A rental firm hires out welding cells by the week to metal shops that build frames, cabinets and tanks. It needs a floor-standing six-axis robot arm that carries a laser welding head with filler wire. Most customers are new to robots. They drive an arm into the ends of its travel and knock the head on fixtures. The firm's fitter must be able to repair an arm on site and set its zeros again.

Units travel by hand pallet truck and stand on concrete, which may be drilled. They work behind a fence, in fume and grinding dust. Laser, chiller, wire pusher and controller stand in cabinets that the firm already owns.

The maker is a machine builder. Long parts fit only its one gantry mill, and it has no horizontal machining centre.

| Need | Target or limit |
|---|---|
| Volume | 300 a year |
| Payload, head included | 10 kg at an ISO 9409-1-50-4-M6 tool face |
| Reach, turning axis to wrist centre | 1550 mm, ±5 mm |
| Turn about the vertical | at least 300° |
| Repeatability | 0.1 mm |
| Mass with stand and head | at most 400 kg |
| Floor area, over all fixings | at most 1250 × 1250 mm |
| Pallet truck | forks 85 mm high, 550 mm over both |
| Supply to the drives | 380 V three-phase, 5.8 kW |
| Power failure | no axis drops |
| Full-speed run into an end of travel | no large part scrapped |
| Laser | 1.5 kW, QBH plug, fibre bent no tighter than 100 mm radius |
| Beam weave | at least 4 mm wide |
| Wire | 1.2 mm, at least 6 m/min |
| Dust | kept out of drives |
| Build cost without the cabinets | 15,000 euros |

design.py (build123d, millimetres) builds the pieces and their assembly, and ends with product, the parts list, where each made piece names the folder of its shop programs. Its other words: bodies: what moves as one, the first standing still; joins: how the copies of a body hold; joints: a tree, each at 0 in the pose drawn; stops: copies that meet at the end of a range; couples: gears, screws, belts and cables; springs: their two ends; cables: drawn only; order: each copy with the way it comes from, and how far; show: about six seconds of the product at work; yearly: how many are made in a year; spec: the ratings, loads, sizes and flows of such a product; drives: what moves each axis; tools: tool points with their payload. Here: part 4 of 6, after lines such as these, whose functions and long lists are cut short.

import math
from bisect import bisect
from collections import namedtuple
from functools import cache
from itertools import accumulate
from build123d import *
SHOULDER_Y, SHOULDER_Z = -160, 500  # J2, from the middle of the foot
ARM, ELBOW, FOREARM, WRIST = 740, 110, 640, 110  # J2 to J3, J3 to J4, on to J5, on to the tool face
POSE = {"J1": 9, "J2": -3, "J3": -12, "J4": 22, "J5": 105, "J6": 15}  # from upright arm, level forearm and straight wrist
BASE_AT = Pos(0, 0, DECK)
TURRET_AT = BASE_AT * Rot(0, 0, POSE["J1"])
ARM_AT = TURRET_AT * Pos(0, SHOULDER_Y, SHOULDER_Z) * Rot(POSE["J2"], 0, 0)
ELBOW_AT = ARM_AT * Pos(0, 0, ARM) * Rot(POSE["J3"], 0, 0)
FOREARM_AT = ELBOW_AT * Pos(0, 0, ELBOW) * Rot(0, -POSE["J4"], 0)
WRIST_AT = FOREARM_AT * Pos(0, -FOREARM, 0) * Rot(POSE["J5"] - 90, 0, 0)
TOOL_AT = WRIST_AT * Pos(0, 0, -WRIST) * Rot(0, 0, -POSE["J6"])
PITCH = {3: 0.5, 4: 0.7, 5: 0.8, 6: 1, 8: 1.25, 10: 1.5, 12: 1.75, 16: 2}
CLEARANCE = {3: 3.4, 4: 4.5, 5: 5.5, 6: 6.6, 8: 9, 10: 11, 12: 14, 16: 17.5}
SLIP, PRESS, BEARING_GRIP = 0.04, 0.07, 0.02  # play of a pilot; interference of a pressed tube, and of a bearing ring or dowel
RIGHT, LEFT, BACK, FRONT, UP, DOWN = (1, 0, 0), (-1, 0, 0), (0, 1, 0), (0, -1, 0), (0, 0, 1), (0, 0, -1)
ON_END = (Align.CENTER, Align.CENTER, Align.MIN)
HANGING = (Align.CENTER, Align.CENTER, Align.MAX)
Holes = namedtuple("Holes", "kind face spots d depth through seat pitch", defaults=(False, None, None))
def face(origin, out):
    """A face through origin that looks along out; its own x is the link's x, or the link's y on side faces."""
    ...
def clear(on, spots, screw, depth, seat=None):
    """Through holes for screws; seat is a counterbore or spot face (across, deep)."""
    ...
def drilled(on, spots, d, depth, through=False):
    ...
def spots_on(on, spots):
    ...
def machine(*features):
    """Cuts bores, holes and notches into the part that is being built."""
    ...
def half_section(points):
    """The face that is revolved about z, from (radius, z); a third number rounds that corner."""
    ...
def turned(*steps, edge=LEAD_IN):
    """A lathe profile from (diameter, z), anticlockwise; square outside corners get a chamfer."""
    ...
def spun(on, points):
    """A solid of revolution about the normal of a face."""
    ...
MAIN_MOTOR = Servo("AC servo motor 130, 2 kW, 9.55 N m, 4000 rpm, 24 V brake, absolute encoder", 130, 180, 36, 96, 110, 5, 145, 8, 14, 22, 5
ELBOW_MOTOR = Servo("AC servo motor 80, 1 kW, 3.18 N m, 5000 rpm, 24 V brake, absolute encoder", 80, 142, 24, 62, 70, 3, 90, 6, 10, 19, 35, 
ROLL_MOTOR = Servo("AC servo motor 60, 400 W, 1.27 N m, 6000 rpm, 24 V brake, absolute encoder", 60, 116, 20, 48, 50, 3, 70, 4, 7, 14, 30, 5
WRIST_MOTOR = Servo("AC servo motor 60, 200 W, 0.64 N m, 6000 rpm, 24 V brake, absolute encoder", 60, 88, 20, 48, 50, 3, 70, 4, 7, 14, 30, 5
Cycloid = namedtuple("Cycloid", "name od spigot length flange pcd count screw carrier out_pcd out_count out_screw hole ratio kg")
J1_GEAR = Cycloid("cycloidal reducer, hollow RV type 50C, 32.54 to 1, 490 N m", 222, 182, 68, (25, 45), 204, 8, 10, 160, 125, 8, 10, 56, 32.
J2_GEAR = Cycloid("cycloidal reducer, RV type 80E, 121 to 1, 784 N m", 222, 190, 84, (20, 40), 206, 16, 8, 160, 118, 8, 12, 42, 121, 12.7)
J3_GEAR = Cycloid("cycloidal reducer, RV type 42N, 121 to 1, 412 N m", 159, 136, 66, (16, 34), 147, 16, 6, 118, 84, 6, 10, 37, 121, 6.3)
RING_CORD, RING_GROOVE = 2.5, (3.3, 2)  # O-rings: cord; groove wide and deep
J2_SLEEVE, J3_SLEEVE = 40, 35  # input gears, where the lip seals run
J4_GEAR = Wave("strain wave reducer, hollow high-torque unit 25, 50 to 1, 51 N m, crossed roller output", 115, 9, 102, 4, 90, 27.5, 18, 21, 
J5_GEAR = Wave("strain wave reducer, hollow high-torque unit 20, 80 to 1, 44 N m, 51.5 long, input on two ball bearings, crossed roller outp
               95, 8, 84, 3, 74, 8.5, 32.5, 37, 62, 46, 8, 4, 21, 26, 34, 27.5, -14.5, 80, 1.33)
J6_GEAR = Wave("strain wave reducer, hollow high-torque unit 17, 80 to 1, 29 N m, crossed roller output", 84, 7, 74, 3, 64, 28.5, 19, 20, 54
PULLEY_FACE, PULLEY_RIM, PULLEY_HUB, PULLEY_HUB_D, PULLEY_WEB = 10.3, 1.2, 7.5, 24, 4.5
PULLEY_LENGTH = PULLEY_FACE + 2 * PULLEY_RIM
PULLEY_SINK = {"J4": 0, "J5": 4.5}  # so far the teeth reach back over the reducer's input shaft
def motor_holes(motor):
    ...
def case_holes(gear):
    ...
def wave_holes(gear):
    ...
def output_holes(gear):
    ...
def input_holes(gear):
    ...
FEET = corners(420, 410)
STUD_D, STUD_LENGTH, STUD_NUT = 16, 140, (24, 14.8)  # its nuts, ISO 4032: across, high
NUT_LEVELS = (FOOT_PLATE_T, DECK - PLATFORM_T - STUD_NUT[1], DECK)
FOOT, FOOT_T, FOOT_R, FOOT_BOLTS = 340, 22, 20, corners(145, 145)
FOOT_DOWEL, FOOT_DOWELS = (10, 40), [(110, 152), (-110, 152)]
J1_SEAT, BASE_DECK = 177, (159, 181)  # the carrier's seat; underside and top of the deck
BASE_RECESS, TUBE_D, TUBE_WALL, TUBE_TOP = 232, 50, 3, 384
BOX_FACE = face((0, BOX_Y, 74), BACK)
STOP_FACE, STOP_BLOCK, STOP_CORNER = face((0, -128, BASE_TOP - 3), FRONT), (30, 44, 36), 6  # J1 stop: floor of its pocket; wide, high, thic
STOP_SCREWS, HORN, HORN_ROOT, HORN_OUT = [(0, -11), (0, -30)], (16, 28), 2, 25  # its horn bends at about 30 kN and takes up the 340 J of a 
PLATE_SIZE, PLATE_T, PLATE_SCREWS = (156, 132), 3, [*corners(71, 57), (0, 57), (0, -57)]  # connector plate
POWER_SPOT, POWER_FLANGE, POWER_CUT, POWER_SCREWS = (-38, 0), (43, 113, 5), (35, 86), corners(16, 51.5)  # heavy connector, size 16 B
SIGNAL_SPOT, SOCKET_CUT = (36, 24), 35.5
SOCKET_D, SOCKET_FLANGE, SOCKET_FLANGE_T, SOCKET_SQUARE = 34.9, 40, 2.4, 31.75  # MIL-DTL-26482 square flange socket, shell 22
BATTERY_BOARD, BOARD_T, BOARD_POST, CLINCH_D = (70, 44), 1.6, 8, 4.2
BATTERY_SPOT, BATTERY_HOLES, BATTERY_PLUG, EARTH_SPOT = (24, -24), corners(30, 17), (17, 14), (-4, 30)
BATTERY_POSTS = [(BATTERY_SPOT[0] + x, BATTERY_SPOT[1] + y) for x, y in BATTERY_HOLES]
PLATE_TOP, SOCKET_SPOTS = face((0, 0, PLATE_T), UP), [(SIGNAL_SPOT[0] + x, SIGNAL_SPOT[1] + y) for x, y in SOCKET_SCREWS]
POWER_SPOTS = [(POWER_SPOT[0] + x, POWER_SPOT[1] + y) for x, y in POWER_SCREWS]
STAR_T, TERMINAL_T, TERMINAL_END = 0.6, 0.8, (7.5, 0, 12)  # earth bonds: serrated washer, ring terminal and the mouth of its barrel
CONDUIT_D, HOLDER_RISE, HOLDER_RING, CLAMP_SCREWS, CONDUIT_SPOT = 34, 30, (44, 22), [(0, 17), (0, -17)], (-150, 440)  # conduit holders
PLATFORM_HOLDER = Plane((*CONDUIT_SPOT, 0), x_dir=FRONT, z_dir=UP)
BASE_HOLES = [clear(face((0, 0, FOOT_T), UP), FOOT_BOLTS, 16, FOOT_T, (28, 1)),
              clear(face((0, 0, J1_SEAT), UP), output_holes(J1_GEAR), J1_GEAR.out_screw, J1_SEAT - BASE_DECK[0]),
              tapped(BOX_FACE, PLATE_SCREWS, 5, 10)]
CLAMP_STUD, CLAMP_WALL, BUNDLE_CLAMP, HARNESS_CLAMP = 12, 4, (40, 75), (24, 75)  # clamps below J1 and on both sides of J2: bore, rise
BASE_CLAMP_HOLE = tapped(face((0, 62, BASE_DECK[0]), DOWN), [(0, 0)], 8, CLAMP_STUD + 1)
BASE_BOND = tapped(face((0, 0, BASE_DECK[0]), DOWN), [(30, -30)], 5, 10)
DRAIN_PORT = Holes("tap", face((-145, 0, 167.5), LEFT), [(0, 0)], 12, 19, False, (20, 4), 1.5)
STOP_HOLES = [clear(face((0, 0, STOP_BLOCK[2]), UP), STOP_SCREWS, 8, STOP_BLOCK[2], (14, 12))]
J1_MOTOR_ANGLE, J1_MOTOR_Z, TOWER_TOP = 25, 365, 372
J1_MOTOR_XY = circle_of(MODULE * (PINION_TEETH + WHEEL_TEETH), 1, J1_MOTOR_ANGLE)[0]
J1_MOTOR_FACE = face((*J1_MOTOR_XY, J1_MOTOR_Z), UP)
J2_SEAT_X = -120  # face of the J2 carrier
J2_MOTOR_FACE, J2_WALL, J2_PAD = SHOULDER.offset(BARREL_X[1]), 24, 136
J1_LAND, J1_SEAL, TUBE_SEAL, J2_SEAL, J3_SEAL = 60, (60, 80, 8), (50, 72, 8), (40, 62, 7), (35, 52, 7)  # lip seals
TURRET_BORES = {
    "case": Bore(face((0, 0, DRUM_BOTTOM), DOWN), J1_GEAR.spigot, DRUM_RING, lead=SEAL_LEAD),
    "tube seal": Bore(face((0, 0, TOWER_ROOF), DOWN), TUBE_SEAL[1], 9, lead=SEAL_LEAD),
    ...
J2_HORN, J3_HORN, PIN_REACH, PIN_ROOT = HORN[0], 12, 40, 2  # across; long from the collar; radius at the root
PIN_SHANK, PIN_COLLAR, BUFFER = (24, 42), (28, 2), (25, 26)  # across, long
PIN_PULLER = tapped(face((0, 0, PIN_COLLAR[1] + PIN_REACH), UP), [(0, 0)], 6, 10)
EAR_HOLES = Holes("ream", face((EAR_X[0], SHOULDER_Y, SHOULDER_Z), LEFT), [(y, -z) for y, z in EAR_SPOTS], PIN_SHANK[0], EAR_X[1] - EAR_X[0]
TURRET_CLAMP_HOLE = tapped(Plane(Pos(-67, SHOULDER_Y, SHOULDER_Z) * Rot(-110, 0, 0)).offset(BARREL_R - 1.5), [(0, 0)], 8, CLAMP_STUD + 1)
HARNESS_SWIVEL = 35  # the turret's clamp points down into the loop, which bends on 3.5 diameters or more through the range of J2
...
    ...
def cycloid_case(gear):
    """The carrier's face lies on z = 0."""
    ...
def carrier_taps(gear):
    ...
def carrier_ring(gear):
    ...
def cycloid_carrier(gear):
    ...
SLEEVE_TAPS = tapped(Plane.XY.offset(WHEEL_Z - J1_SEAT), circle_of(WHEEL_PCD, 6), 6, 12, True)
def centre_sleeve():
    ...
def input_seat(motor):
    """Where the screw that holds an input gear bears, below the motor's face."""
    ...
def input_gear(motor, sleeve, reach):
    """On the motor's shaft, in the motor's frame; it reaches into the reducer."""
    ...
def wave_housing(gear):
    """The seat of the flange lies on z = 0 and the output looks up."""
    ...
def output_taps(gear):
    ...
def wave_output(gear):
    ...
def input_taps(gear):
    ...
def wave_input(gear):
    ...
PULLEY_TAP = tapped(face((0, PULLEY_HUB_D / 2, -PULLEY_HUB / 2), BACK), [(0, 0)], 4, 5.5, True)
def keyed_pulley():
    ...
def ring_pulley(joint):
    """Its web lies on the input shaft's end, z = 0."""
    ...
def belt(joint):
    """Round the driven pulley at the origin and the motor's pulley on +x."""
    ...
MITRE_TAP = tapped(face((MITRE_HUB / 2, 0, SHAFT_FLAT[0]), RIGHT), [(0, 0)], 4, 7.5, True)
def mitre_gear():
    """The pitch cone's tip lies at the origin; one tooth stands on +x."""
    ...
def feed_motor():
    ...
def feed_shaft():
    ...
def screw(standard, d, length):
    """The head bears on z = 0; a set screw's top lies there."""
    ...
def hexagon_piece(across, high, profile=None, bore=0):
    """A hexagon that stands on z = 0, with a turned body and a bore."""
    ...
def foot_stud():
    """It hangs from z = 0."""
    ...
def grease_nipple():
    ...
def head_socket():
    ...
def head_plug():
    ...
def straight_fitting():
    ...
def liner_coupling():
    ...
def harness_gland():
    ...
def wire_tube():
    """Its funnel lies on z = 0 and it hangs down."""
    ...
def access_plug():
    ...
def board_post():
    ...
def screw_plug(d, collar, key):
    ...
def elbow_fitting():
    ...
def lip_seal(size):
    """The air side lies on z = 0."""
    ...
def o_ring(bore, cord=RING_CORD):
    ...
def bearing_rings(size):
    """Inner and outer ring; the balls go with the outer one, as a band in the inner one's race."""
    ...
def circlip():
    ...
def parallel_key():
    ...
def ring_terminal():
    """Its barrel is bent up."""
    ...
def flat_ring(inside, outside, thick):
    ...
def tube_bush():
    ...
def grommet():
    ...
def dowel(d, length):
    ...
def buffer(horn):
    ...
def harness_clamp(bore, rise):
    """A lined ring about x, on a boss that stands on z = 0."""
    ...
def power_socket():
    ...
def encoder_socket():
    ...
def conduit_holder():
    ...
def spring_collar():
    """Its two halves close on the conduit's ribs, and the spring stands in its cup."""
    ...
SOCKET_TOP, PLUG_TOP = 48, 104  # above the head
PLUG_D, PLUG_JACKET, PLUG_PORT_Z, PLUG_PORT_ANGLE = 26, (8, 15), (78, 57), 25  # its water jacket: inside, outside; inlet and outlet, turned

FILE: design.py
PLUG_PORTS = Holes("tap", Plane(Rot(0, 0, PLUG_PORT_ANGLE) * face((0, -PLUG_D / 2, 0), FRONT).location), [(0, z) for z in PLUG_PORT_Z], 5, 7, True, (10, 1), PITCH[5])


def fibre_socket():
    (x, y), size, thick = SOCKET_PLATE
    with BuildPart() as socket:
        with BuildSketch(Plane((x - FIBRE_XY[0], y - FIBRE_XY[1], 0))):
            RectangleRounded(*size, 3)
        extrude(amount=thick)
        revolve(half_section(turned((0, -SOCKET_SPIGOT), (LENS_D - SLIP, -SOCKET_SPIGOT), (LENS_D - SLIP, 1), (30, 1), (30, 18), (34, 18), (34, 31), (32, 31), (32, 33), (34, 33), (34, SOCKET_TOP), (0, SOCKET_TOP))))
        machine(Holes("drill", Plane.XY.offset(SOCKET_TOP), [(0, 0)], 14, SOCKET_TOP + SOCKET_SPIGOT, True, (LENS_D, 36)),
                clear(Plane.XY.offset(thick), [(u - FIBRE_XY[0], v - FIBRE_XY[1]) for u, v in FIBRE_SCREWS], 3, thick))
    return socket.part


def fibre_plug():
    with BuildPart() as plug:
        revolve(half_section(turned((0, FIBRE_TIP), (LENS_D - SLIP, FIBRE_TIP), (LENS_D - SLIP, SOCKET_TOP), (PLUG_D, SOCKET_TOP), (PLUG_D, PLUG_TOP - 16), (22, PLUG_TOP), (0, PLUG_TOP))))
        machine(PLUG_PORTS)
        add(ring(*PLUG_JACKET, PLUG_PORT_Z[1] - 4, PLUG_PORT_Z[0] + 4), mode=Mode.SUBTRACT)
    return plug.part


def lens(d, high):
    return lathe_piece([(0, 0), (d / 2 - SLIP / 2, 0), (d / 2 - SLIP / 2, high), (0, high)])


def galvanometer():
    """The middle of the mirror's face lies at the origin and the motor stands above it."""
    step, top = GALVO_CAN
    with BuildPart() as galvo:
        revolve(half_section(turned((0, 5), (3, 5), (3, step), (GALVO_D - SLIP, step), (GALVO_D - SLIP, top), (0, top), edge=0.2)))
        with BuildSketch(Plane(Rot(0, 0, 45))):
            Trapezoid(*SCAN_MIRROR[:2], 45, align=(Align.CENTER, Align.MIN))
        extrude(amount=SCAN_MIRROR[2] / 2, both=True)
        with Locations((KEY_SHIFT, -KEY_SHIFT, KEY_Z[0])):
            Cylinder((GALVO_KEY - SLIP / 2) / 2, KEY_Z[1] - KEY_Z[0], align=ON_END)
    return galvo.part


def galvo_driver():
    wide, high, thick = DRIVER
    with BuildPart() as driver:
        with BuildSketch():
            RectangleRounded(wide, high, CORNER_R)
            with Locations(*DRIVER_SCREWS):
                Circle(CLEARANCE[3] / 2, mode=Mode.SUBTRACT)
        extrude(amount=2)
        Box(wide - 18, high, thick, align=ON_END)
    return driver.part


def fixed_mirror():
    with BuildPart() as cell:
        revolve(half_section(turned((0, -17), (GALVO_D - SLIP, -17), (GALVO_D - SLIP, 0), (19, 0), (19, MIRROR_T), (0, MIRROR_T))))
        with BuildSketch():
            SlotCenterPoint((MIRROR_EAR[1] / 2, 0), (MIRROR_EAR[1], 0), 8)
            for x, d in zip(MIRROR_EAR, (SMALL_DOWEL[0] + SLIP / 2, CLEARANCE[3])):
                with Locations((x, 0)):
                    Circle(d / 2, mode=Mode.SUBTRACT)
        extrude(amount=MIRROR_T)
        with Locations(Pos(0, 0, HEAD_POCKETS[0][2] - BEAM_XY[1]) * Rot(-45, 0, 0)):
            Box(30, 26, 20, align=HANGING, mode=Mode.SUBTRACT)
    return cell.part


def display():
    with BuildPart() as module:
        with BuildSketch():
            RectangleRounded(DISPLAY_MODULE[0] - 0.4, DISPLAY_MODULE[1] - 0.4, 2)
        extrude(amount=DISPLAY_MODULE[2])
    return module.part


def signal_socket():
    with BuildPart() as socket:
        with BuildSketch():
            RectangleRounded(*DSUB_FLANGE, 1.5)
            with Locations(*DSUB_SCREWS):
                Circle(1.6, mode=Mode.SUBTRACT)
        extrude(amount=1)
        extrude(d_shape(*DSUB_FRONT), amount=7, dir=UP)
        extrude(d_shape(*DSUB_REAR), amount=8, dir=DOWN)
        machine(drilled(Plane.XY.offset(7), [(1.42 * (-1) ** k, 1.37 * (k - 4)) for k in range(9)], 1.1, 5))
    return socket.part


GUIDE_TOP, GUIDE_TIP = 30, 68


def wire_guide():
    return lathe_piece(turned((1.6, -GUIDE_TIP), (3, -GUIDE_TIP), (GUIDE_D - 0.02, -50), (GUIDE_D - 0.02, 9), (10, 9), (10, GUIDE_TOP), (1.6, GUIDE_TOP), edge=0.3))


LANCE_WAY = (Vector(LANCE_TIP[0], 0, LANCE_TIP[1]) - Vector(LANCE_PATH[-1][0], 0, LANCE_PATH[-1][1])).normalized()
LANCE_START, LANCE_END = [Plane((x, MANIFOLD_SPOT[0], z), x_dir=BACK, z_dir=way) for (x, z), way in ((LANCE_PATH[0], UP), (LANCE_PATH[-1], LANCE_WAY))]


def gooseneck():
    with BuildPart() as neck:
        with BuildLine() as path:
            Spline(*[(x, MANIFOLD_SPOT[0], z) for x, z in LANCE_PATH], tangents=(DOWN, LANCE_WAY))
        with BuildSketch(LANCE_START):
            Circle(LANCE_D / 2 - 0.2)
            Circle(1.9, mode=Mode.SUBTRACT)
        sweep(path=path.line)
        for end in (LANCE_START, LANCE_END):
            add(spun(end, turned((3.4, -10), (11, -10), (11, 0), (LANCE_D, 0), (LANCE_D, 8), (3.4, 8))))
    return neck.part


# ================================================================ where things stand
def at(frame, on, spots=((0, 0),), out=0):
    """Places on a face of a link, out above it."""
    return [frame * on.offset(out).location * Pos(x, y) for x, y in spots]


def heads(frame, holes, out=0):
    """Places of the screws in a set of holes, on the floor of their counterbores."""
    return at(frame, holes.face, holes.spots, out - (holes.seat[1] if holes.seat else 0))


def spin(angle):
    return Rot(0, 0, angle)


OVER = Rot(180, 0, 0)
PLATE_AT, STOP_AT = BASE_AT * BOX_FACE.location, BASE_AT * STOP_FACE.location
BATTERY_AT, EARTH_AT = PLATE_AT * Pos(*BATTERY_SPOT, PLATE_T - BOARD_POST) * OVER, PLATE_AT * Pos(*EARTH_SPOT) * OVER
BONDS_AT = [EARTH_AT, heads(BASE_AT, BASE_BOND)[0] * spin(45), heads(ARM_AT, ARM_BOND)[0]]
TERMINALS_AT = [place * Pos(0, 0, STAR_T) for place in BONDS_AT]
DRAIN_AT, HORN_AT = heads(BASE_AT, DRAIN_PORT)[0], STOP_AT * HORN_FACE.offset(HORN_ROOT).location
CASE_AT = {"J1": TURRET_AT * Pos(0, 0, J1_SEAT), "J2": TURRET_AT * face((J2_SEAT_X, SHOULDER_Y, SHOULDER_Z), RIGHT).location, "J3": ELBOW_AT * face((J3_SEAT_X, 0, 0), RIGHT).location,
           "J4": ELBOW_AT * J4_CASE_FACE.location, "J5": FOREARM_AT * face((BELT_FLOOR + J5_GEAR.flange, -FOREARM, 0), LEFT).location, "J6": WRIST_AT * WRIST_BORES["J6 case"].face.location}

OUTPUT_AT = {"J1": BASE_AT * Pos(0, 0, J1_SEAT), "J2": ARM_AT * face((J2_SEAT_X, 0, 0), RIGHT).location, "J3": ARM_AT * face((J3_SEAT_X, 0, ARM), RIGHT).location,
             "J4": FOREARM_AT * face((0, J4_SEAT_Y, 0), FRONT).location, "J5": WRIST_AT * face((BELT_FLOOR + J5_GEAR.flange, 0, 0), LEFT).location,
             "J6": TOOL_AT * face((0, 0, WRIST - NOSE_SEAT), DOWN).location}
MOTOR_PLATE_AT = {"J4": ELBOW_AT * J4_PLATE_FACE.location, "J5": FOREARM_AT * face((BELT_FLOOR + MOTOR_PLATE_T, J5_MOTOR_Y, 0), LEFT).location,
                  "J6": FOREARM_AT * face((-BELT_FLOOR - MOTOR_PLATE_T, J6_MOTOR_Y, 0), RIGHT).location}
SLOT_WASHERS_AT = at(MOTOR_PLATE_AT["J4"], Plane.XY, J4_PLATE_SLOTS, MOTOR_PLATE_T) + [p for j in ("J5", "J6") for p in at(MOTOR_PLATE_AT[j], face((0, 0, 0), DOWN), WRIST_PLATE_SLOTS)]
MOTOR_AT = {"J1": TURRET_AT * J1_MOTOR_FACE.location * spin(180), "J2": TURRET_AT * J2_MOTOR_FACE.location, "J3": ELBOW_AT * J3_MOTOR_FACE.location * spin(180),
            **{j: MOTOR_PLATE_AT[j] * Pos(0, 0, MOTOR_PLATE_T) * spin(angle) for j, angle in (("J4", 180), ("J5", 90), ("J6", 90))}}
ROTOR_AT = {j: MOTOR_AT[j] * spin(angle) for j, angle in (("J1", J1_MOTOR_ANGLE + 180), ("J2", 0), ("J3", 0), ("J4", 90), ("J5", 90), ("J6", 90))}
MOTORS = {"J1": ("Main", 1, MAIN_MOTOR), "J2": ("Main", 2, MAIN_MOTOR), "J3": ("Elbow", 1, ELBOW_MOTOR), "J4": ("Roll", 1, ROLL_MOTOR), "J5": ("Wrist", 1, WRIST_MOTOR), "J6": ("Wrist", 2, WRIST_MOTOR)}
GEARS = {"J1": J1_GEAR, "J2": J2_GEAR, "J3": J3_GEAR, "J4": J4_GEAR, "J5": J5_GEAR, "J6": J6_GEAR}
SLEEVE_AT, PINION_AT = CASE_AT["J1"] * spin(J1_MOTOR_ANGLE), TURRET_AT * Pos(*J1_MOTOR_XY, PINION_Z) * spin(J1_MOTOR_ANGLE)
WHEEL_AT = SLEEVE_AT * Pos(0, 0, WHEEL_Z - J1_SEAT)
SEAL_AT = {name: frame * bore.face.offset(size[2] - bore.depth).location * OVER for name, frame, bore, size in (
    ("J1", TURRET_AT, TURRET_BORES["J1 seal"], J1_SEAL), ("J2", TURRET_AT, TURRET_BORES["J2 seal"], J2_SEAL), ("J3", ELBOW_AT, ELBOW_BORES["J3 seal"], J3_SEAL))}
SEAL_AT["tube"] = TURRET_AT * TURRET_BORES["tube"].face.location
BUNDLE_CLAMP_AT = heads(BASE_AT, BASE_CLAMP_HOLE)[0] * spin(90)
HARNESS_CLAMPS_AT = [heads(TURRET_AT, TURRET_CLAMP_HOLE)[0] * spin(-HARNESS_SWIVEL), heads(ARM_AT, ARM_CLAMP_HOLE)[0] * spin(90)]
LID_AT, ADAPTER_AT = ARM_AT * LID_FACE.location, OUTPUT_AT["J4"] * Pos(0, 0, J4_GEAR.out_z)
J3_HOOD_AT, J4_HOOD_AT, POST_AT = ELBOW_AT * J3_HOOD_FACE.offset(GASKET_GAP).location, ELBOW_AT * J4_HOOD_FACE.offset(GASKET_GAP).location, ELBOW_AT * POST_FACE.location
GLAND_AT, PINS_AT = heads(ELBOW_AT, GLAND_HOLE)[0], heads(TURRET_AT, EAR_HOLES) + heads(ELBOW_AT, J3_PIN_HOLE)
BUFFERS_AT = [heads(place, PIN_PULLER, -BUFFER[1])[0] for place in PINS_AT]
CONDUIT_CLAMPS_AT = [heads(frame, holes)[0] * spin(90) for frame, holes in zip((ARM_AT, ARM_AT, TURRET_AT, HEAD_AT), (*ARM_BOSS_HOLES, GUIDE_BOSS_HOLE, STAY_HOLES[1]))]
HOLDERS_AT = [POST_AT * POST_TOP.location, BASE_AT * PLATFORM_HOLDER.location]
CONDUIT_SPRING_AT = HOLDERS_AT[0] * face((0, HOLDER_RING[1] / 2, HOLDER_RISE), BACK).location
COVERS_AT = [FOREARM_AT * face((side * (FORK_X + GASKET_GAP), 0, 0), way).location for side, way in ((1, RIGHT), (-1, LEFT))]
INPUT_AT = {"J4": CASE_AT["J4"] * spin(90), "J5": CASE_AT["J5"], "J6": CASE_AT["J6"] * spin(90 - POSE["J5"] + 180 / MITRE_TEETH)}
RING_PULLEY_AT = {j: INPUT_AT[j] * Pos(0, 0, GEARS[j].in_z) * OVER for j in ("J4", "J5")}
TRUNNION_AT, CROSS_AT = WRIST_AT * face((0, 0, 0), LEFT).location, FOREARM_AT * face((0, -FOREARM, 0), LEFT).location
STUB_AT = INPUT_AT["J6"] * Pos(0, 0, -NOSE_SEAT)
CROSS_PULLEY_AT = CROSS_AT * Pos(0, 0, PULLEY_X + PULLEY_HUB)
PULLEY_OUT = {"J4": J4_PLATE_Y + MOTOR_PLATE_T - J4_SEAT_Y + J4_GEAR.in_z, "J5": PULLEY_X + PULLEY_HUB - BELT_FLOOR, "J6": PULLEY_X + PULLEY_HUB - BELT_FLOOR}
PULLEYS_AT = [ROTOR_AT["J4"] * Pos(0, 0, PULLEY_LENGTH - PULLEY_OUT["J4"]) * OVER, *(ROTOR_AT[j] * Pos(0, 0, -PULLEY_OUT[j]) * OVER for j in ("J5", "J6")), CROSS_PULLEY_AT]
BELT_AT = {j: place * Pos(0, 0, PULLEY_LENGTH / 2 - PULLEY_SINK.get(j, 0)) for j, place in {**RING_PULLEY_AT, "J6": CROSS_PULLEY_AT}.items()}
CROSS_BEARINGS_AT = [TRUNNION_AT * Pos(0, 0, z) for z in (TRUNNION_Z[0], TRUNNION_Z[1] - CROSS_BEARING[2])]
CROSS_SEAL_AT = CROSS_BEARINGS_AT[0] * Pos(0, 0, CROSS_BEARING[2] + CROSS_SEAL[2] + 1) * OVER
WRIST_BEARING_AT, FLANGE_AT = TRUNNION_AT * Pos(0, 0, -WRIST_BEARING_X), OUTPUT_AT["J6"] * Pos(0, 0, J6_GEAR.out_z)
HEAD_LID_AT, DRIVE_AT = HEAD_AT * HEAD_FRONT.location, HEAD_AT * LID_FRONT.location
HEAD_BOARD_AT, DISPLAY_AT, DSUB_AT = HEAD_AT * HEAD_BOARD_FACE.offset(BOARD_POST).location, DRIVE_AT * Pos(*DISPLAY_SPOT), DRIVE_AT * Pos(*DSUB_SPOT)
FIBRE_AT, BLOCK_AT = HEAD_AT * Pos(*FIBRE_XY, HEAD_Z[1]), HEAD_AT * Pos(*BEAM_XY, HEAD_Z[0])
GALVOS_AT = [HEAD_AT * face((*FIBRE_XY, SCAN_Z), FRONT).location * spin(90), HEAD_AT * Pos(BEAM_XY[0], FIBRE_XY[1], SCAN_Z) * spin(270)]
MIRROR_AT, DRIVER_AT, PROBE_AT = HEAD_AT * MIRROR_FACE.location, HEAD_AT * DRIVER_FACE.location, BLOCK_AT * Pos(*PROBE_SPOT, -PROBE[1])
DRAWER_AT, WINDOW_AT = BLOCK_AT * face((0, 0, DRAWER_Z), LEFT).location, BLOCK_AT * Pos(0, 0, DRAWER_Z - WINDOW_SEAT)
SMALL_DOWELS_AT = [MIRROR_AT * Pos(MIRROR_EAR[0], 0, MIRROR_T - SMALL_DOWEL[1]), heads(BLOCK_AT, BLOCK_HOLES[5], -BLOCK_HOLES[5].depth)[0]]
NOZZLE_AT = [BLOCK_AT * Pos(0, 0, z - LENS_BLOCK[1]) for z in NOZZLE_Z]
COLLAR_AT, HOLDER_AT, ROD_AT = HEAD_AT * Pos(*BEAM_XY, COLLAR_Z), HEAD_AT * Pos(*BEAM_XY, HOLDER_Z), HEAD_AT * Pos(*BEAM_XY, ROD_Z[0]) * Pos(*ROD_SPOT)
GUIDE_AT, MANIFOLD_AT = HOLDER_AT * GUIDE_FACE.location, HEAD_AT * Pos(HEAD_X, *MANIFOLD_SPOT)
FEED_AT, IDLER_AT = DRIVE_AT * Pos(*ROLL_SPOT), DRIVE_AT * Pos(*IDLER_SPOT, IDLER_Z)
KNOB_AT = DRIVE_AT * face((0, KNOB_Z, WIRE_OUT), RIGHT).location
INLET_AT, OUTLET_AT = [heads(DRIVE_AT, holes)[0] for holes in DRIVE_HOLES[4:6]]
WIRE_TUBES_AT = [DRIVE_AT * face((WIRE_X, ROLL_SPOT[1] + z, WIRE_OUT), BACK).location for z in (WIRE_TUBE_GAP + WIRE_TUBE[2], -WIRE_TUBE_GAP)]
ELBOWS_AT = [*(place * spin(25) for place in at(HEAD_AT, HEAD_RIGHT, WATER_PORTS)), heads(MANIFOLD_AT, MANIFOLD_HOLES[2])[0] * spin(10), heads(BLOCK_AT, BLOCK_HOLES[3])[0] * spin(45),
             *(place * spin(angle) for place, angle in zip(heads(FIBRE_AT, PLUG_PORTS), (90, 0)))]
GREASE_AT = [*heads(TURRET_AT, J1_GREASE), *heads(TURRET_AT, J2_GREASE), *heads(ELBOW_AT, J3_GREASE), *(heads(WRIST_AT, holes)[0] for holes in MITRE_GREASE)]
GALLERY_AT = at(HEAD_AT, HEAD_TOP, [GALLERY])[0]
HEAD_SOCKET_AT, PORT_AT = at(HEAD_AT, HEAD_TOP, [HEAD_SOCKET])[0], at(HEAD_AT, HEAD_LEFT, [(FIBRE_XY[1], -SCAN_Z)])[0]

# Screws: standard, thread, length, the bodies that carry them in equal shares, places.
# Cap screws are class 12.9. Screws and clamp studs go in with threadlocker, but those of earth bonds dry, and plugs and fittings with sealant
Screws = namedtuple("Screws", "standard d length bodies places")
CAP, BUTTON, GRUB = "ISO4762", "ISO7380", "ISO4026"


def flange_screws(*joints):
    return [p for j in joints for m in [MOTORS[j][2]] for p in at(MOTOR_AT[j], Plane.XY, motor_holes(m), m.flange)]


def case_screws(j):
    return at(CASE_AT[j], face((0, 0, GEARS[j].flange[0]), DOWN), case_holes(GEARS[j]))


SCREWS = {
    "Foot bolt": Screws(CAP, 16, 40, ["base"], heads(BASE_AT, BASE_HOLES[0])),
    "Stop screw": Screws(CAP, 8, 35, ["base"], heads(STOP_AT, STOP_HOLES[0])),
    "Plate screw": Screws(BUTTON, 5, 10, ["base"], at(PLATE_AT, PLATE_TOP, PLATE_SCREWS)),
    "Socket screw": Screws(CAP, 3, 6, ["base"], at(PLATE_AT, PLATE_TOP, SOCKET_SPOTS, SOCKET_FLANGE_T)),
    "Power socket screw": Screws(CAP, 4, 10, ["base"], at(PLATE_AT, PLATE_TOP, POWER_SPOTS, POWER_FLANGE[2])),
    "Earth screw": Screws(BUTTON, 5, 12, ["base"], at(PLATE_AT, PLATE_TOP, [EARTH_SPOT])),
    "Bond screw": Screws(CAP, 5, 10, ["base", "lower arm"], [place * Pos(0, 0, TERMINAL_T) for place in TERMINALS_AT[1:]]),
    "Board screw": Screws(BUTTON, 3, 6, ["base", "tool"], at(BATTERY_AT, Plane.XY, BATTERY_HOLES, BOARD_T) + at(HEAD_BOARD_AT, Plane.XY, HEAD_BOARD_HOLES, BOARD_T)),
    "Holder screw": Screws(BUTTON, 5, 10, ["elbow", "base"], [p for place in HOLDERS_AT for p in at(place, Plane.XY, CLAMP_SCREWS, 4)]),
    "J1 carrier screw": Screws(CAP, 10, 35, ["base"], at(BASE_AT, face((0, 0, BASE_DECK[0]), DOWN), output_holes(J1_GEAR))),
    "J1 case screw": Screws(CAP, 10, 35, ["turret"], case_screws("J1")),
    "Gear screw": Screws(CAP, 6, 16, ["J1 input"], heads(WHEEL_AT, WHEEL_HOLES[0])),
    "Pinion screw": Screws(CAP, 6, 55, ["J1 rotor"], at(PINION_AT, face((0, 0, PINION_CUP[1] - WASHER_T), DOWN))),
    "Main motor screw": Screws(CAP, 8, 25, ["turret"], flange_screws("J1", "J2")),
    "Grease plug": Screws(GRUB, 6, 6, ["turret", "turret", "elbow", "wrist", "lower arm", "lower arm"], GREASE_AT[1::2] + [heads(ARM_AT, holes)[0] for holes in ARM_GREASE]),
    "J2 case screw": Screws(CAP, 8, 35, ["turret"], case_screws("J2")),
    "Input screw": Screws(CAP, 6, 30, ["J2 rotor", "J3 rotor"], [ROTOR_AT[j] * Pos(0, 0, input_seat(MOTORS[j][2])) * OVER for j in ("J2", "J3")]),
    "J2 carrier screw": Screws(CAP, 12, 35, ["lower arm"], heads(ARM_AT, ARM_HOLES[0])),
    "J3 carrier screw": Screws(CAP, 10, 30, ["lower arm"], heads(ARM_AT, ARM_HOLES[1])),
    "Arm lid screw": Screws(BUTTON, 4, 10, ["lower arm"], at(LID_AT, Plane.XY, LID_SCREWS, LID_T)),
    "J3 case screw": Screws(CAP, 6, 30, ["elbow"], case_screws("J3")),
    "Elbow motor screw": Screws(CAP, 6, 20, ["elbow"], flange_screws("J3")),
    "Hood screw": Screws(CAP, 5, 14, ["elbow"], heads(J3_HOOD_AT, hood_holes(J3_HOOD)[0]) + heads(J4_HOOD_AT, hood_holes(J4_HOOD)[0])),
    "Post screw": Screws(CAP, 6, 20, ["elbow"], at(POST_AT, Plane.XY, POST_SCREWS, POST_T)),
    "J4 case screw": Screws(CAP, 4, 16, ["elbow"], at(CASE_AT["J4"], Plane.XY, wave_holes(J4_GEAR), J4_GEAR.flange)),
    "Small motor screw": Screws(CAP, 4, 12, ["elbow", "forearm", "forearm"], flange_screws("J4", "J5", "J6")),
    "Tension screw": Screws(CAP, 4, 12, ["elbow", "forearm", "forearm"], [place * Pos(0, 0, SLOT_WASHER[2]) for place in SLOT_WASHERS_AT]),
    "Pulley set screw": Screws(GRUB, 4, 5, ["J4 rotor", "J5 rotor", "J6 rotor", "cross shaft"], [heads(place, PULLEY_TAP)[0] for place in PULLEYS_AT]),
    "Pulley screw": Screws(CAP, 3, 10, ["J4 input", "J5 input"], [p for j, place in RING_PULLEY_AT.items() for p in at(place, Plane.XY, input_holes(GEARS[j]), PULLEY_WEB)]),
    "J4 output screw": Screws(CAP, 4, 16, ["forearm"], heads(ADAPTER_AT, ADAPTER_HOLES[0])),
    "Forearm screw": Screws(CAP, 6, 25, ["forearm"], at(FOREARM_AT, face((0, ROOT_Y - ROOT_T, 0), FRONT), ROOT_SCREWS)),
    "J5 case screw": Screws(CAP, 3, 14, ["forearm"], at(CASE_AT["J5"], face((0, 0, 0), DOWN), wave_holes(J5_GEAR))),
    "Cover screw": Screws(CAP, 4, 12, ["forearm"], [p for place in COVERS_AT for p in heads(place, COVER_HOLES[0])]),
    "J5 output screw": Screws(CAP, 4, 14, ["wrist"], at(WRIST_AT, face((J5_OUT_X - WRIST_HOLES[0].depth, 0, 0), LEFT), output_holes(J5_GEAR))),
    "Trunnion screw": Screws(CAP, 4, 20, ["wrist"], heads(TRUNNION_AT, TRUNNION_HOLES[0])),
    "Mitre set screw": Screws(GRUB, 4, 8, ["cross shaft", "J6 input"], [heads(place, MITRE_TAP)[0] for place in (CROSS_AT, STUB_AT)]),
    "Stub screw": Screws(CAP, 3, 10, ["J6 input"], heads(STUB_AT, STUB_HOLES[0])),
    "Nose screw": Screws(CAP, 3, 20, ["wrist"], heads(CASE_AT["J6"], NOSE_HOLES[0])),
    "Flange screw": Screws(CAP, 3, 12, ["tool"], heads(FLANGE_AT, FLANGE_HOLES[0])),
    "Bracket screw": Screws(CAP, 6, 20, ["tool"], at(TOOL_AT, face((0, 0, BRACKET_BOSS - BRACKET_WALL), DOWN), FLANGE_SCREWS)),
    "Head screw": Screws(CAP, 6, 25, ["tool"], at(HEAD_AT, HEAD_BACK, HEAD_SCREWS, BRACKET_WALL)),
    "Stay screw": Screws(CAP, 6, 16, ["tool"], heads(HEAD_AT, STAY_HOLES[0])),
    "Galvo set screw": Screws(GRUB, 5, 6, ["tool"], heads(HEAD_AT, GALVO_CLAMPS[0], 6 + GALVO_D / 2 - HEAD_X - FIBRE_XY[0]) + heads(HEAD_AT, GALVO_CLAMPS[1], 6 + GALVO_D / 2 + FIBRE_XY[1] - HEAD_Y[1])),
    "Mirror screw": Screws(CAP, 3, 8, ["tool"], at(MIRROR_AT, Plane.XY, [(MIRROR_EAR[1], 0)], MIRROR_T)),
    "Driver screw": Screws(CAP, 3, 8, ["tool"], at(DRIVER_AT, Plane.XY, DRIVER_SCREWS, 2)),
    "Fibre socket screw": Screws(CAP, 3, 12, ["tool"], at(HEAD_AT, HEAD_TOP, FIBRE_SCREWS, SOCKET_PLATE[2])),
    "Head lid screw": Screws(BUTTON, 3, 10, ["tool"], at(DRIVE_AT, Plane.XY, HEAD_LID_SCREWS)),
    "Bezel screw": Screws(BUTTON, 3, 10, ["tool"], at(DRIVE_AT, Plane.XY, BEZEL_SCREWS, BEZEL[2])),
    "Signal socket screw": Screws(BUTTON, 3, 6, ["tool"], at(DSUB_AT, Plane.XY, DSUB_SCREWS, 1)),
    "Lens block screw": Screws(CAP, 3, 35, ["tool"], heads(BLOCK_AT, BLOCK_HOLES[1])),
    "Drawer screw": Screws(CAP, 3, 10, ["tool"], heads(DRAWER_AT, DRAWER_HOLES[3])),
    "Collar screw": Screws(CAP, 4, 25, ["tool"], heads(COLLAR_AT, COLLAR_HOLES[1])),
    "Guide set screw": Screws(GRUB, 4, 4, ["tool"], heads(COLLAR_AT, COLLAR_HOLES[3]) + heads(HOLDER_AT, HOLDER_HOLES[2]) + heads(HOLDER_AT, HOLDER_HOLES[3])),
    "Manifold screw": Screws(CAP, 4, 25, ["tool"], heads(MANIFOLD_AT, MANIFOLD_HOLES[0])),

    "Feed motor screw": Screws(CAP, 3, 10, ["tool"], heads(DRIVE_AT, DRIVE_HOLES[2])),
    "Drive screw": Screws(CAP, 4, 16, ["tool"], at(DRIVE_AT, Plane.XY, [DRIVE_MOUNT], DRIVE_FLOOR)),
    "Pivot screw": Screws(CAP, 4, 25, ["tool"], at(DRIVE_AT, Plane.XY, [DRIVE_PIVOT], LEVER_Z[1] + 2.5)),
    "Idler screw": Screws(CAP, 6, 12, ["lever"], at(IDLER_AT, Plane.XY, out=IDLER_BEARING[2])),
    "Roll screw": Screws(BUTTON, 5, 8, ["feed"], at(FEED_AT, Plane.XY, out=WIRE_OUT + ROLL_W / 2)),
    "Drive lid screw": Screws(BUTTON, 3, 8, ["tool"], at(DRIVE_AT, DRIVE_TOP, DRIVE_LID_SCREWS, DRIVE_LID_T))}


def screws(name):
    return [place * screw(*SCREWS[name][:3]) for place in SCREWS[name].places]


def of_type(kind, piece, places=MOTOR_AT):
    return [places[j] * piece(motor) for j, (name, _, motor) in MOTORS.items() if name == kind]


if __name__ == "__main__":
    assembly = Compound(children=[
        BASE_AT * make_platform(),  # Platform-1
        *[Pos(x, y) * spin(90 * (k - 1)) * make_levelling_foot() for k, (x, y) in enumerate(FEET)],  # Levelling foot
        *[Pos(x, y, STUD_LENGTH + 1) * foot_stud() for x, y in FEET],  # Foot stud
        *[Pos(x, y, z) * hexagon_piece(*STUD_NUT, bore=STUD_D) for z in NUT_LEVELS for x, y in FEET],  # Lock nut
        BASE_AT * make_base(),  # Base-1
        *[BASE_AT * Pos(x, y, FOOT_T - FOOT_DOWEL[1]) * dowel(*FOOT_DOWEL) for x, y in FOOT_DOWELS],  # Foot dowel
        DRAIN_AT * screw_plug(12, 17, 6),  # Drain plug-1
        BASE_AT * make_cable_tube(),  # Cable tube-1
        BASE_AT * Pos(0, 0, TUBE_TOP) * tube_bush(),  # Tube grommet-1
        STOP_AT * make_stop_block(),  # Stop block-1
        PLATE_AT * make_connector_plate(),  # Connector plate-1
        at(PLATE_AT, PLATE_TOP, [POWER_SPOT])[0] * power_socket(),  # Power socket-1
        at(PLATE_AT, PLATE_TOP, [SIGNAL_SPOT])[0] * encoder_socket(),  # Base socket-1
        *[place * OVER * ring(3, CLINCH_D, 0, BOARD_POST) for place in at(PLATE_AT, PLATE_TOP, BATTERY_POSTS)],  # Clinch standoff
        BATTERY_AT * make_battery_board(),  # Battery board-1
        *[place * flat_ring(5.3, 10, STAR_T) for place in BONDS_AT],  # Serrated washer
        *[place * ring_terminal() for place in TERMINALS_AT],  # Earth terminal
        TERMINALS_AT[0] * Pos(0, 0, TERMINAL_T) * hexagon_piece(8, 4.7, ((7.5, 4), (7.5, 5.6), (6.4, 6.2)), 5),  # Earth nut-1
        *[place * conduit_holder() for place in HOLDERS_AT],  # Conduit holder
        TURRET_AT * make_turret(),  # Turret-1
        CASE_AT["J1"] * cycloid_case(J1_GEAR),  # J1 reducer case-1
        OUTPUT_AT["J1"] * cycloid_carrier(J1_GEAR),  # J1 reducer carrier-1
        CASE_AT["J1"] * Pos(0, 0, groove_z(J1_GEAR)) * o_ring(J1_GEAR.spigot - 2 * RING_GROOVE[1]),  # J1 case O-ring-1
        OUTPUT_AT["J1"] * Pos(0, 0, RING_GROOVE[1] - RING_CORD / 2) * o_ring(carrier_ring(J1_GEAR)),  # J1 carrier O-ring-1
        CASE_AT["J2"] * cycloid_case(J2_GEAR),  # J2 reducer case-1
        OUTPUT_AT["J2"] * cycloid_carrier(J2_GEAR),  # J2 reducer carrier-1
        CASE_AT["J2"] * Pos(0, 0, groove_z(J2_GEAR)) * o_ring(J2_GEAR.spigot - 2 * RING_GROOVE[1]),  # J2 case O-ring-1
        OUTPUT_AT["J2"] * Pos(0, 0, RING_GROOVE[1] - RING_CORD / 2) * o_ring(carrier_ring(J2_GEAR)),  # J2 carrier O-ring-1
        CASE_AT["J3"] * cycloid_case(J3_GEAR),  # J3 reducer case-1
        OUTPUT_AT["J3"] * cycloid_carrier(J3_GEAR),  # J3 reducer carrier-1
        CASE_AT["J3"] * Pos(0, 0, groove_z(J3_GEAR)) * o_ring(J3_GEAR.spigot - 2 * RING_GROOVE[1]),  # J3 case O-ring-1
        OUTPUT_AT["J3"] * Pos(0, 0, RING_GROOVE[1] - RING_CORD / 2) * o_ring(carrier_ring(J3_GEAR)),  # J3 carrier O-ring-1
        SLEEVE_AT * centre_sleeve(),  # J1 reducer input-1
        ROTOR_AT["J2"] * input_gear(MAIN_MOTOR, J2_SLEEVE, 112),  # J2 reducer input-1
        ROTOR_AT["J3"] * input_gear(ELBOW_MOTOR, J3_SLEEVE, 102),  # J3 reducer input-1
        WHEEL_AT * make_centre_gear(),  # Centre gear-1
        PINION_AT * make_pinion(),  # Pinion-1
        PINION_AT * Pos(0, 0, PINION_CUP[1] - WASHER_T) * make_end_washer(),  # End washer-1
        SEAL_AT["tube"] * lip_seal(TUBE_SEAL),  # Tube seal-1
        SEAL_AT["J1"] * lip_seal(J1_SEAL),  # J1 lip seal-1
        SEAL_AT["J2"] * lip_seal(J2_SEAL),  # J2 lip seal-1
        SEAL_AT["J3"] * lip_seal(J3_SEAL),  # J3 lip seal-1
        *of_type("Main", motor_frame),  # Main motor frame
        *of_type("Main", motor_stator),  # Main motor stator
        *of_type("Main", motor_rotor, ROTOR_AT),  # Main motor rotor
        *of_type("Main", motor_brake),  # Main motor brake
        *of_type("Main", motor_encoder),  # Main motor encoder
        *of_type("Main", motor_cap),  # Main motor cap
        *of_type("Elbow", motor_frame),  # Elbow motor frame
        *of_type("Elbow", motor_stator),  # Elbow motor stator
        *of_type("Elbow", motor_rotor, ROTOR_AT),  # Elbow motor rotor
        *of_type("Elbow", motor_brake),  # Elbow motor brake
        *of_type("Elbow", motor_encoder),  # Elbow motor encoder
        *of_type("Elbow", motor_cap),  # Elbow motor cap
        *of_type("Roll", motor_frame),  # Roll motor frame
        *of_type("Roll", motor_stator),  # Roll motor stator
        *of_type("Roll", motor_rotor, ROTOR_AT),  # Roll motor rotor
        *of_type("Roll", motor_brake),  # Roll motor brake
        *of_type("Roll", motor_encoder),  # Roll motor encoder
        *of_type("Roll", motor_cap),  # Roll motor cap
        *of_type("Wrist", motor_frame),  # Wrist motor frame
        *of_type("Wrist", motor_stator),  # Wrist motor stator
        *of_type("Wrist", motor_rotor, ROTOR_AT),  # Wrist motor rotor
        *of_type("Wrist", motor_brake),  # Wrist motor brake
        *of_type("Wrist", motor_encoder),  # Wrist motor encoder
        *of_type("Wrist", motor_cap),  # Wrist motor cap
        *[MOTOR_AT[j] * Pos(0, 0, RING_GROOVE[1] - RING_CORD / 2) * o_ring(MAIN_MOTOR.ring) for j in ("J1", "J2")],  # Main motor O-ring
        MOTOR_AT["J3"] * Pos(0, 0, RING_GROOVE[1] - RING_CORD / 2) * o_ring(ELBOW_MOTOR.ring),  # Elbow motor O-ring-1
        *[place * grease_nipple() for place in GREASE_AT[::2]],  # Grease nipple
        *[place * make_stop_pin() for place in PINS_AT[:2]],  # Stop pin
        PINS_AT[2] * make_elbow_stop_pin(),  # Elbow stop pin-1
        *[place * buffer(J2_HORN) for place in (*BUFFERS_AT[:2], HORN_AT)],  # Buffer
        BUFFERS_AT[2] * buffer(J3_HORN),  # Elbow buffer-1
        BUNDLE_CLAMP_AT * harness_clamp(*BUNDLE_CLAMP),  # Bundle clamp-1
        *[place * harness_clamp(*HARNESS_CLAMP) for place in HARNESS_CLAMPS_AT],  # Harness clamp
        *[place * harness_clamp(*CONDUIT_CLAMP) for place in CONDUIT_CLAMPS_AT],  # Conduit clamp
        ARM_AT * make_lower_arm(),  # Lower arm-1
        LID_AT * make_arm_lid(),  # Arm lid-1
        LID_AT * Pos(0, 0, LID_T) * grommet(),  # Grommet-1
        ELBOW_AT * make_elbow(),  # Elbow-1
        J3_HOOD_AT * make_motor_cover(),  # Motor cover-1
        J4_HOOD_AT * make_elbow_cover(),  # Elbow cover-1
        J3_HOOD_AT * Pos(0, 0, -(GASKET_T + GASKET_GAP) / 2) * make_motor_cover_gasket(),  # Motor cover gasket-1
        J4_HOOD_AT * Pos(0, 0, -(GASKET_T + GASKET_GAP) / 2) * make_elbow_cover_gasket(),  # Elbow cover gasket-1
        GLAND_AT * harness_gland(),  # Harness gland-1
        POST_AT * make_conduit_post(),  # Conduit post-1
        CONDUIT_SPRING_AT * make_conduit_spring(),  # Conduit spring-1
        CONDUIT_SPRING_AT * Pos(0, 0, CONDUIT_SPRING_FITTED) * spring_collar(),  # Spring collar-1
        CASE_AT["J4"] * wave_housing(J4_GEAR),  # J4 reducer case-1
        OUTPUT_AT["J4"] * wave_output(J4_GEAR),  # J4 reducer carrier-1
        INPUT_AT["J4"] * wave_input(J4_GEAR),  # J4 reducer input-1
        CASE_AT["J5"] * wave_housing(J5_GEAR),  # J5 reducer case-1
        OUTPUT_AT["J5"] * wave_output(J5_GEAR),  # J5 reducer carrier-1
        INPUT_AT["J5"] * wave_input(J5_GEAR),  # J5 reducer input-1
        CASE_AT["J6"] * wave_housing(J6_GEAR),  # J6 reducer case-1
        OUTPUT_AT["J6"] * wave_output(J6_GEAR),  # J6 reducer carrier-1
        INPUT_AT["J6"] * wave_input(J6_GEAR),  # J6 reducer input-1
        MOTOR_PLATE_AT["J4"] * make_roll_motor_plate(),  # Roll motor plate-1
        *[MOTOR_PLATE_AT[j] * make_wrist_motor_plate() for j in ("J5", "J6")],  # Wrist motor plate
        *[place * keyed_pulley() for place in PULLEYS_AT],  # Pulley
        RING_PULLEY_AT["J4"] * ring_pulley("J4"),  # J4 pulley-1
        RING_PULLEY_AT["J5"] * ring_pulley("J5"),  # J5 pulley-1
        BELT_AT["J4"] * belt("J4"),  # J4 belt-1
        BELT_AT["J5"] * belt("J5"),  # J5 belt-1
        BELT_AT["J6"] * belt("J6"),  # J6 belt-1
        ADAPTER_AT * make_roll_flange(),  # Roll flange-1
        ADAPTER_AT * make_cable_liner(),  # Cable liner-1
        FOREARM_AT * make_forearm(),  # Forearm-1
        FOREARM_AT * ACCESS_FACE.location * access_plug(),  # Access plug-1
        *[place * make_belt_cover() for place in COVERS_AT],  # Belt cover
        *[place * Pos(0, 0, -(GASKET_T + GASKET_GAP) / 2) * make_cover_gasket() for place in COVERS_AT],  # Cover gasket
        WRIST_AT * make_wrist(),  # Wrist-1
        TRUNNION_AT * make_trunnion(),  # Trunnion-1
        TRUNNION_AT * make_bearing_spacer(),  # Bearing spacer-1
        WRIST_BEARING_AT * bearing_rings(WRIST_BEARING)[0],  # Wrist bearing inner ring-1
        WRIST_BEARING_AT * bearing_rings(WRIST_BEARING)[1],  # Wrist bearing outer ring-1
        *[place * bearing_rings(CROSS_BEARING)[0] for place in CROSS_BEARINGS_AT],  # Cross bearing inner ring
        *[place * bearing_rings(CROSS_BEARING)[1] for place in CROSS_BEARINGS_AT],  # Cross bearing outer ring
        CROSS_AT * make_cross_shaft(),  # Cross shaft-1
        CROSS_SEAL_AT * lip_seal(CROSS_SEAL),  # Cross shaft seal-1
        CROSS_AT * Pos(0, 0, TRUNNION_Z[1] + 0.05) * circlip(),  # Circlip-1
        CROSS_AT * face((WRIST_MOTOR.shaft / 2 - SHAFT_KEY[2], 0, SHAFT_KEY[0]), RIGHT).location * parallel_key(),  # Key-1
        STUB_AT * make_stub_shaft(),  # Stub shaft-1
        *[place * mitre_gear() for place in (CROSS_AT, STUB_AT)],  # Mitre gear
        *[place * Pos(0, 0, MITRE_BACK) * flat_ring(MITRE_BORE, *SHIM) for place in (CROSS_AT, STUB_AT)],  # Shim
        CASE_AT["J6"] * make_nose_ring(),  # Nose ring-1
        FLANGE_AT * make_tool_flange(),  # Tool flange-1
        *[heads(place, holes, -DOWEL[1] / 2)[0] * dowel(*DOWEL) for place, holes in ((FLANGE_AT, FLANGE_HOLES[2]), (ADAPTER_AT, ADAPTER_HOLES[2]))],  # Dowel
        TOOL_AT * make_tool_bracket(),  # Tool bracket-1
        HEAD_AT * make_conduit_stay(),  # Conduit stay-1
        CONDUIT_CLAMPS_AT[3] * Pos(0, 0, -STAY_T) * OVER * hexagon_piece(13, 4, bore=8),  # Clamp nut-1
        HEAD_AT * make_head_body(),  # Head body-1
        *[place * dowel(*HEAD_DOWEL) for place in at(HEAD_AT, HEAD_BACK, HEAD_DOWELS, -HEAD_DOWEL[1] / 2)],  # Head dowel
        FIBRE_AT * fibre_socket(),  # Fibre socket-1
        FIBRE_AT * fibre_plug(),  # Fibre plug-1
        FIBRE_AT * Pos(0, 0, -COLLIMATOR) * lens(LENS_D, COLLIMATOR_BARREL),  # Collimator-1
        *[place * galvanometer() for place in GALVOS_AT],  # Galvanometer
        MIRROR_AT * fixed_mirror(),  # Fixed mirror-1
        *[place * dowel(*SMALL_DOWEL) for place in SMALL_DOWELS_AT],  # Small dowel
        DRIVER_AT * galvo_driver(),  # Galvo driver-1
        PROBE_AT * dowel(*PROBE),  # Thermistor-1
        PORT_AT * screw_plug(16, 21, 8),  # Port plug-1
        GALLERY_AT * screw(GRUB, 8, 8),  # Gallery plug-1
        HEAD_SOCKET_AT * head_socket(),  # Head socket-1
        HEAD_SOCKET_AT * head_plug(),  # Head plug-1
        *[place * board_post() for place in at(HEAD_AT, HEAD_BOARD_FACE, HEAD_BOARD_HOLES)],  # Board post
        HEAD_BOARD_AT * make_head_board(),  # Head board-1
        HEAD_LID_AT * make_head_lid(),  # Head lid-1
        DISPLAY_AT * display(),  # Display-1
        DISPLAY_AT * make_bezel(),  # Bezel-1
        DSUB_AT * signal_socket(),  # Signal socket-1
        BLOCK_AT * make_lens_block(),  # Lens block-1
        BLOCK_AT * Pos(0, 0, -BLOCK_BORE.depth) * lens(LENS_D, BLOCK_BORE.depth - LENS_GAP),  # Focus lens-1
        *[place * Pos(0, 0, -LENS_GAP / 2) * o_ring(LENS_D - 2 * RING_CORD) for place in (FIBRE_AT * Pos(0, 0, -SOCKET_SPIGOT), BLOCK_AT)],  # Lens ring
        DRAWER_AT * make_window_drawer(),  # Window drawer-1
        WINDOW_AT * lens(*WINDOW),  # Protective window-1
        WINDOW_AT * Pos(0, 0, WINDOW[1] + THIN_GROOVE[1] / 2) * o_ring(WINDOW[0] - 2 * THIN_CORD, THIN_CORD),  # Window ring-1
        WINDOW_AT * Pos(0, 0, RETAINER_Z) * ring(15, RETAINER[0], 0, RETAINER[2]),  # Window retainer-1
        DRAWER_AT * Pos(0, 0, DRAWER_SEAL) * o_ring(SEAL_FLOOR, THIN_CORD),  # Drawer ring-1
        NOZZLE_AT[0] * make_nozzle_tube(),  # Nozzle tube-1
        NOZZLE_AT[1] * make_nozzle_cone(),  # Nozzle cone-1
        NOZZLE_AT[2] * make_nozzle_tip(),  # Nozzle tip-1
        COLLAR_AT * make_guide_collar(),  # Guide collar-1
        ROD_AT * make_guide_rod(),  # Guide rod-1
        HOLDER_AT * make_guide_holder(),  # Guide holder-1
        GUIDE_AT * wire_guide(),  # Wire guide-1
        MANIFOLD_AT * make_gas_manifold(),  # Gas manifold-1
        HEAD_AT * gooseneck(),  # Gooseneck-1
        HEAD_AT * LANCE_END.location * make_gas_nozzle(),  # Gas nozzle-1
        *[place * elbow_fitting() for place in ELBOWS_AT],  # Push-in elbow
        DRIVE_AT * make_drive_housing(),  # Drive housing-1
        FEED_AT * feed_motor(),  # Feed motor-1
        FEED_AT * feed_shaft(),  # Feed motor shaft-1
        FEED_AT * Pos(0, 0, WIRE_OUT) * make_feed_roll(),  # Feed roll-1
        DRIVE_AT * make_pressure_lever(),  # Pressure lever-1
        DRIVE_AT * Pos(*DRIVE_PIVOT) * make_pivot_bush(),  # Pivot bush-1
        IDLER_AT * bearing_rings(IDLER_BEARING)[0],  # Idler inner ring-1
        IDLER_AT * bearing_rings(IDLER_BEARING)[1],  # Idler outer ring-1
        KNOB_AT * Pos(0, 0, SPRING_X) * make_pressure_spring(),  # Pressure spring-1
        KNOB_AT * make_pressure_knob(),  # Pressure knob-1
        INLET_AT * liner_coupling(),  # Liner coupling-1
        OUTLET_AT * straight_fitting(),  # Outlet fitting-1
        *[place * wire_tube() for place in WIRE_TUBES_AT],  # Wire tube
        DRIVE_AT * DRIVE_TOP.location * make_drive_lid(),  # Drive lid-1
        *screws("Foot bolt"),  # Foot bolt
        *screws("Stop screw"),  # Stop screw
        *screws("Plate screw"),  # Plate screw
        *screws("Socket screw"),  # Socket screw
        *screws("Power socket screw"),  # Power socket screw
        *screws("Earth screw"),  # Earth screw
        *screws("Bond screw"),  # Bond screw
        *screws("Board screw"),  # Board screw
        *screws("Holder screw"),  # Holder screw
        *screws("J1 carrier screw"),  # J1 carrier screw
        *screws("J1 case screw"),  # J1 case screw
        *screws("Gear screw"),  # Gear screw
        *screws("Pinion screw"),  # Pinion screw
        *screws("Main motor screw"),  # Main motor screw
        *screws("Grease plug"),  # Grease plug
        *screws("J2 case screw"),  # J2 case screw
        *screws("Input screw"),  # Input screw
        *screws("J2 carrier screw"),  # J2 carrier screw
        *screws("J3 carrier screw"),  # J3 carrier screw
        *screws("Arm lid screw"),  # Arm lid screw
        *screws("J3 case screw"),  # J3 case screw
        *screws("Elbow motor screw"),  # Elbow motor screw
        *screws("Hood screw"),  # Hood screw
        *screws("Post screw"),  # Post screw
        *screws("J4 case screw"),  # J4 case screw
        *screws("Small motor screw"),  # Small motor screw

        *[place * flat_ring(*SLOT_WASHER) for place in SLOT_WASHERS_AT],  # Slot washer
        *screws("Tension screw"),  # Tension screw
        *screws("Pulley set screw"),  # Pulley set screw
        *screws("Pulley screw"),  # Pulley screw
        *screws("J4 output screw"),  # J4 output screw
        *screws("Forearm screw"),  # Forearm screw
        *screws("J5 case screw"),  # J5 case screw
        *screws("Cover screw"),  # Cover screw
        *screws("J5 output screw"),  # J5 output screw
        *screws("Trunnion screw"),  # Trunnion screw
        *screws("Mitre set screw"),  # Mitre set screw
        *screws("Stub screw"),  # Stub screw
        *screws("Nose screw"),  # Nose screw
        *screws("Flange screw"),  # Flange screw
        *screws("Bracket screw"),  # Bracket screw
        *screws("Head screw"),  # Head screw
        *screws("Stay screw"),  # Stay screw
        *screws("Galvo set screw"),  # Galvo set screw
        *screws("Mirror screw"),  # Mirror screw
        *screws("Driver screw"),  # Driver screw
        *screws("Fibre socket screw"),  # Fibre socket screw
        *screws("Head lid screw"),  # Head lid screw
        *screws("Bezel screw"),  # Bezel screw
        *screws("Signal socket screw"),  # Signal socket screw
        *screws("Lens block screw"),  # Lens block screw
        *screws("Drawer screw"),  # Drawer screw
        *screws("Collar screw"),  # Collar screw
        *screws("Guide set screw"),  # Guide set screw
        *screws("Manifold screw"),  # Manifold screw
        *screws("Feed motor screw"),  # Feed motor screw
        *screws("Drive screw"),  # Drive screw
        *screws("Pivot screw"),  # Pivot screw
        *screws("Idler screw"),  # Idler screw
        *screws("Roll screw"),  # Roll screw
        *screws("Drive lid screw"),  # Drive lid screw
    ])


# ================================================================ the product
FRAMES = {"base": BASE_AT, "turret": TURRET_AT, "lower arm": ARM_AT, "elbow": ELBOW_AT, "forearm": FOREARM_AT, "wrist": WRIST_AT, "tool": HEAD_AT}
MOTOR_PARTS = {"frame": (0.27, "aluminium", "black paint"), "stator": (0.33, "steel", "copper"), "rotor": (0.2, "steel", "bright steel"), "brake": (0.15, "steel", "blackened steel"),
               "encoder": (0.02, "PC", "dark grey plastic"), "cap": (0.03, "aluminium", "#b8242c paint")}
CYCLOID_PARTS, WAVE_PARTS = {"case": 0.27, "carrier": 0.67, "input": 0.06}, {"case": 0.55, "carrier": 0.3, "input": 0.15}
PAINTED_OVER = ("Foot bolt", "Cover screw", "Hood screw", "Post screw", "Arm lid screw")
GREEN, YELLOW, GREY, ALLOY = "#6cba28 paint", "#f4dc0c paint", "#62656f anodised", "aluminium"
IRON, DUCTILE, CAST_ALLOY, BILLET, SHEET_ALLOY, MILD = "cast iron", "ductile iron", "aluminium A356", "aluminium 6061-T6", "aluminium 5052-H32", "mild steel S235"
GEAR_STEEL, SHAFT_STEEL, TOUGH_STEEL, STAINLESS = "case-hardening steel 16MnCr5", "steel C45", "alloy steel 42CrMo4", "stainless steel 303"


def point(place, *local):
    return [round(v, 3) for v in (place * Pos(*local)).position] if local else [round(v, 3) for v in place.position]


def axis(place, local=UP):
    return [round(v, 6) for v in (place * Pos(*local)).position - place.position]


def thread(d, pitch, start, end, male=True):
    return {"male": male, "d": d, "pitch": pitch, "from": [0, 0, start], "to": [0, 0, end]}


def threads(*sets):
    return [{"male": False, "d": h.d, "pitch": h.pitch, "from": point(p), "to": point(p, 0, 0, -h.depth)} for h in sets for p in spots_on(h.face, h.spots)]


def made(name, material, finish, **more):
    return {name: {"folder": name.lower().replace(" ", "_"), "material": material, "finish": finish, **more}}


def bought(name, material, finish, grams, threads=(), **more):
    return {"bought": name, "material": material, "finish": finish, "grams": round(grams, 1), **({"threads": list(threads)} if threads else {}), **more}


def copies(name, count=1, first=1):
    return [f"{name}-{k}" for k in range(first, first + count)]


def one(*names):
    return [f"{name}-1" for name in names]


def motor(j, *parts):
    kind, number, _ = MOTORS[j]
    return [f"{kind} motor {part}-{number}" for part in parts or MOTOR_PARTS]


def motor_case(j):
    return motor(j, "frame", "stator", "brake", "encoder", "cap")


def reducer(j, *parts):
    return [f"{j} reducer {part}-1" for part in parts or CYCLOID_PARTS]


def reducer_pieces(j, gear):
    if isinstance(gear, Cycloid):
        shares, taps = CYCLOID_PARTS, {"carrier": [carrier_taps(gear)], "input": [SLEEVE_TAPS] * (j == "J1")}
    else:
        shares, taps = WAVE_PARTS, {"carrier": [output_taps(gear)], "input": [input_taps(gear)]}
    return {f"{j} reducer {part}": bought(gear.name, "steel", "blackened steel" if part == "case" else "ground steel", 1000 * gear.kg * share, threads(*taps.get(part, [])))
            for part, share in shares.items()}


def shaft_seal(size, rubber="NBR"):
    return bought("rotary shaft seal {} x {} x {}, type A, {}".format(*size, rubber.lower()), f"rubber {rubber}", "black rubber", (size[1] ** 2 - size[0] ** 2) * size[2] / 560)


def pulley_name(teeth, bore):
    return f"timing pulley HTD 3M, {teeth} teeth, 9 mm belt, {bore}"


FEED_MOTOR_NAME, FIBRE_NAME = "planetary gear motor 28 mm with keyed 8 mm shaft, 24 V 15 W, 110 rpm, 0.9 N m", "QBH fibre connector, water-cooled, socket with its locked plug"
WRIST_BEARING_NAME = "thin section bearing 80 x 100 x 10, radial, sealed, 12.7 kN"
HEAD_PLUG_NAME = "circular connector M12 A, 12 pins, 30 V, 1.5 A, panel socket with its locked plug"
PIECES = {
    **made("Platform", MILD, YELLOW), **made("Base", IRON, GREEN), **made("Turret", DUCTILE, GREEN), **made("Lower arm", DUCTILE, GREEN),
    **made("Elbow", CAST_ALLOY, GREEN), **made("Motor cover", CAST_ALLOY, GREEN), **made("Elbow cover", CAST_ALLOY, GREEN), **made("Forearm", CAST_ALLOY, GREEN),
    **made("Belt cover", CAST_ALLOY, GREEN), **made("Cover gasket", "rubber", "black rubber"), **made("Motor cover gasket", "rubber", "black rubber"), **made("Elbow cover gasket", "rubber", "black rubber"), **made("Wrist", CAST_ALLOY, GREEN), **made("Nose ring", BILLET, GREEN), **made("Roll flange", BILLET, GREEN),
    **made("Connector plate", MILD, GREEN), **made("Arm lid", SHEET_ALLOY, GREEN), **made("Conduit post", MILD, GREEN), **made("Stop block", TOUGH_STEEL, "blackened steel"),
    **made("Roll motor plate", SHEET_ALLOY, ALLOY), **made("Wrist motor plate", SHEET_ALLOY, ALLOY), **made("Cable tube", SHAFT_STEEL, "ground steel"), **made("Cable liner", BILLET, ALLOY),
    **made("Centre gear", GEAR_STEEL, "ground steel"), **made("Pinion", GEAR_STEEL, "ground steel"), **made("End washer", SHAFT_STEEL, "bright steel"), **made("Trunnion", BILLET, ALLOY),
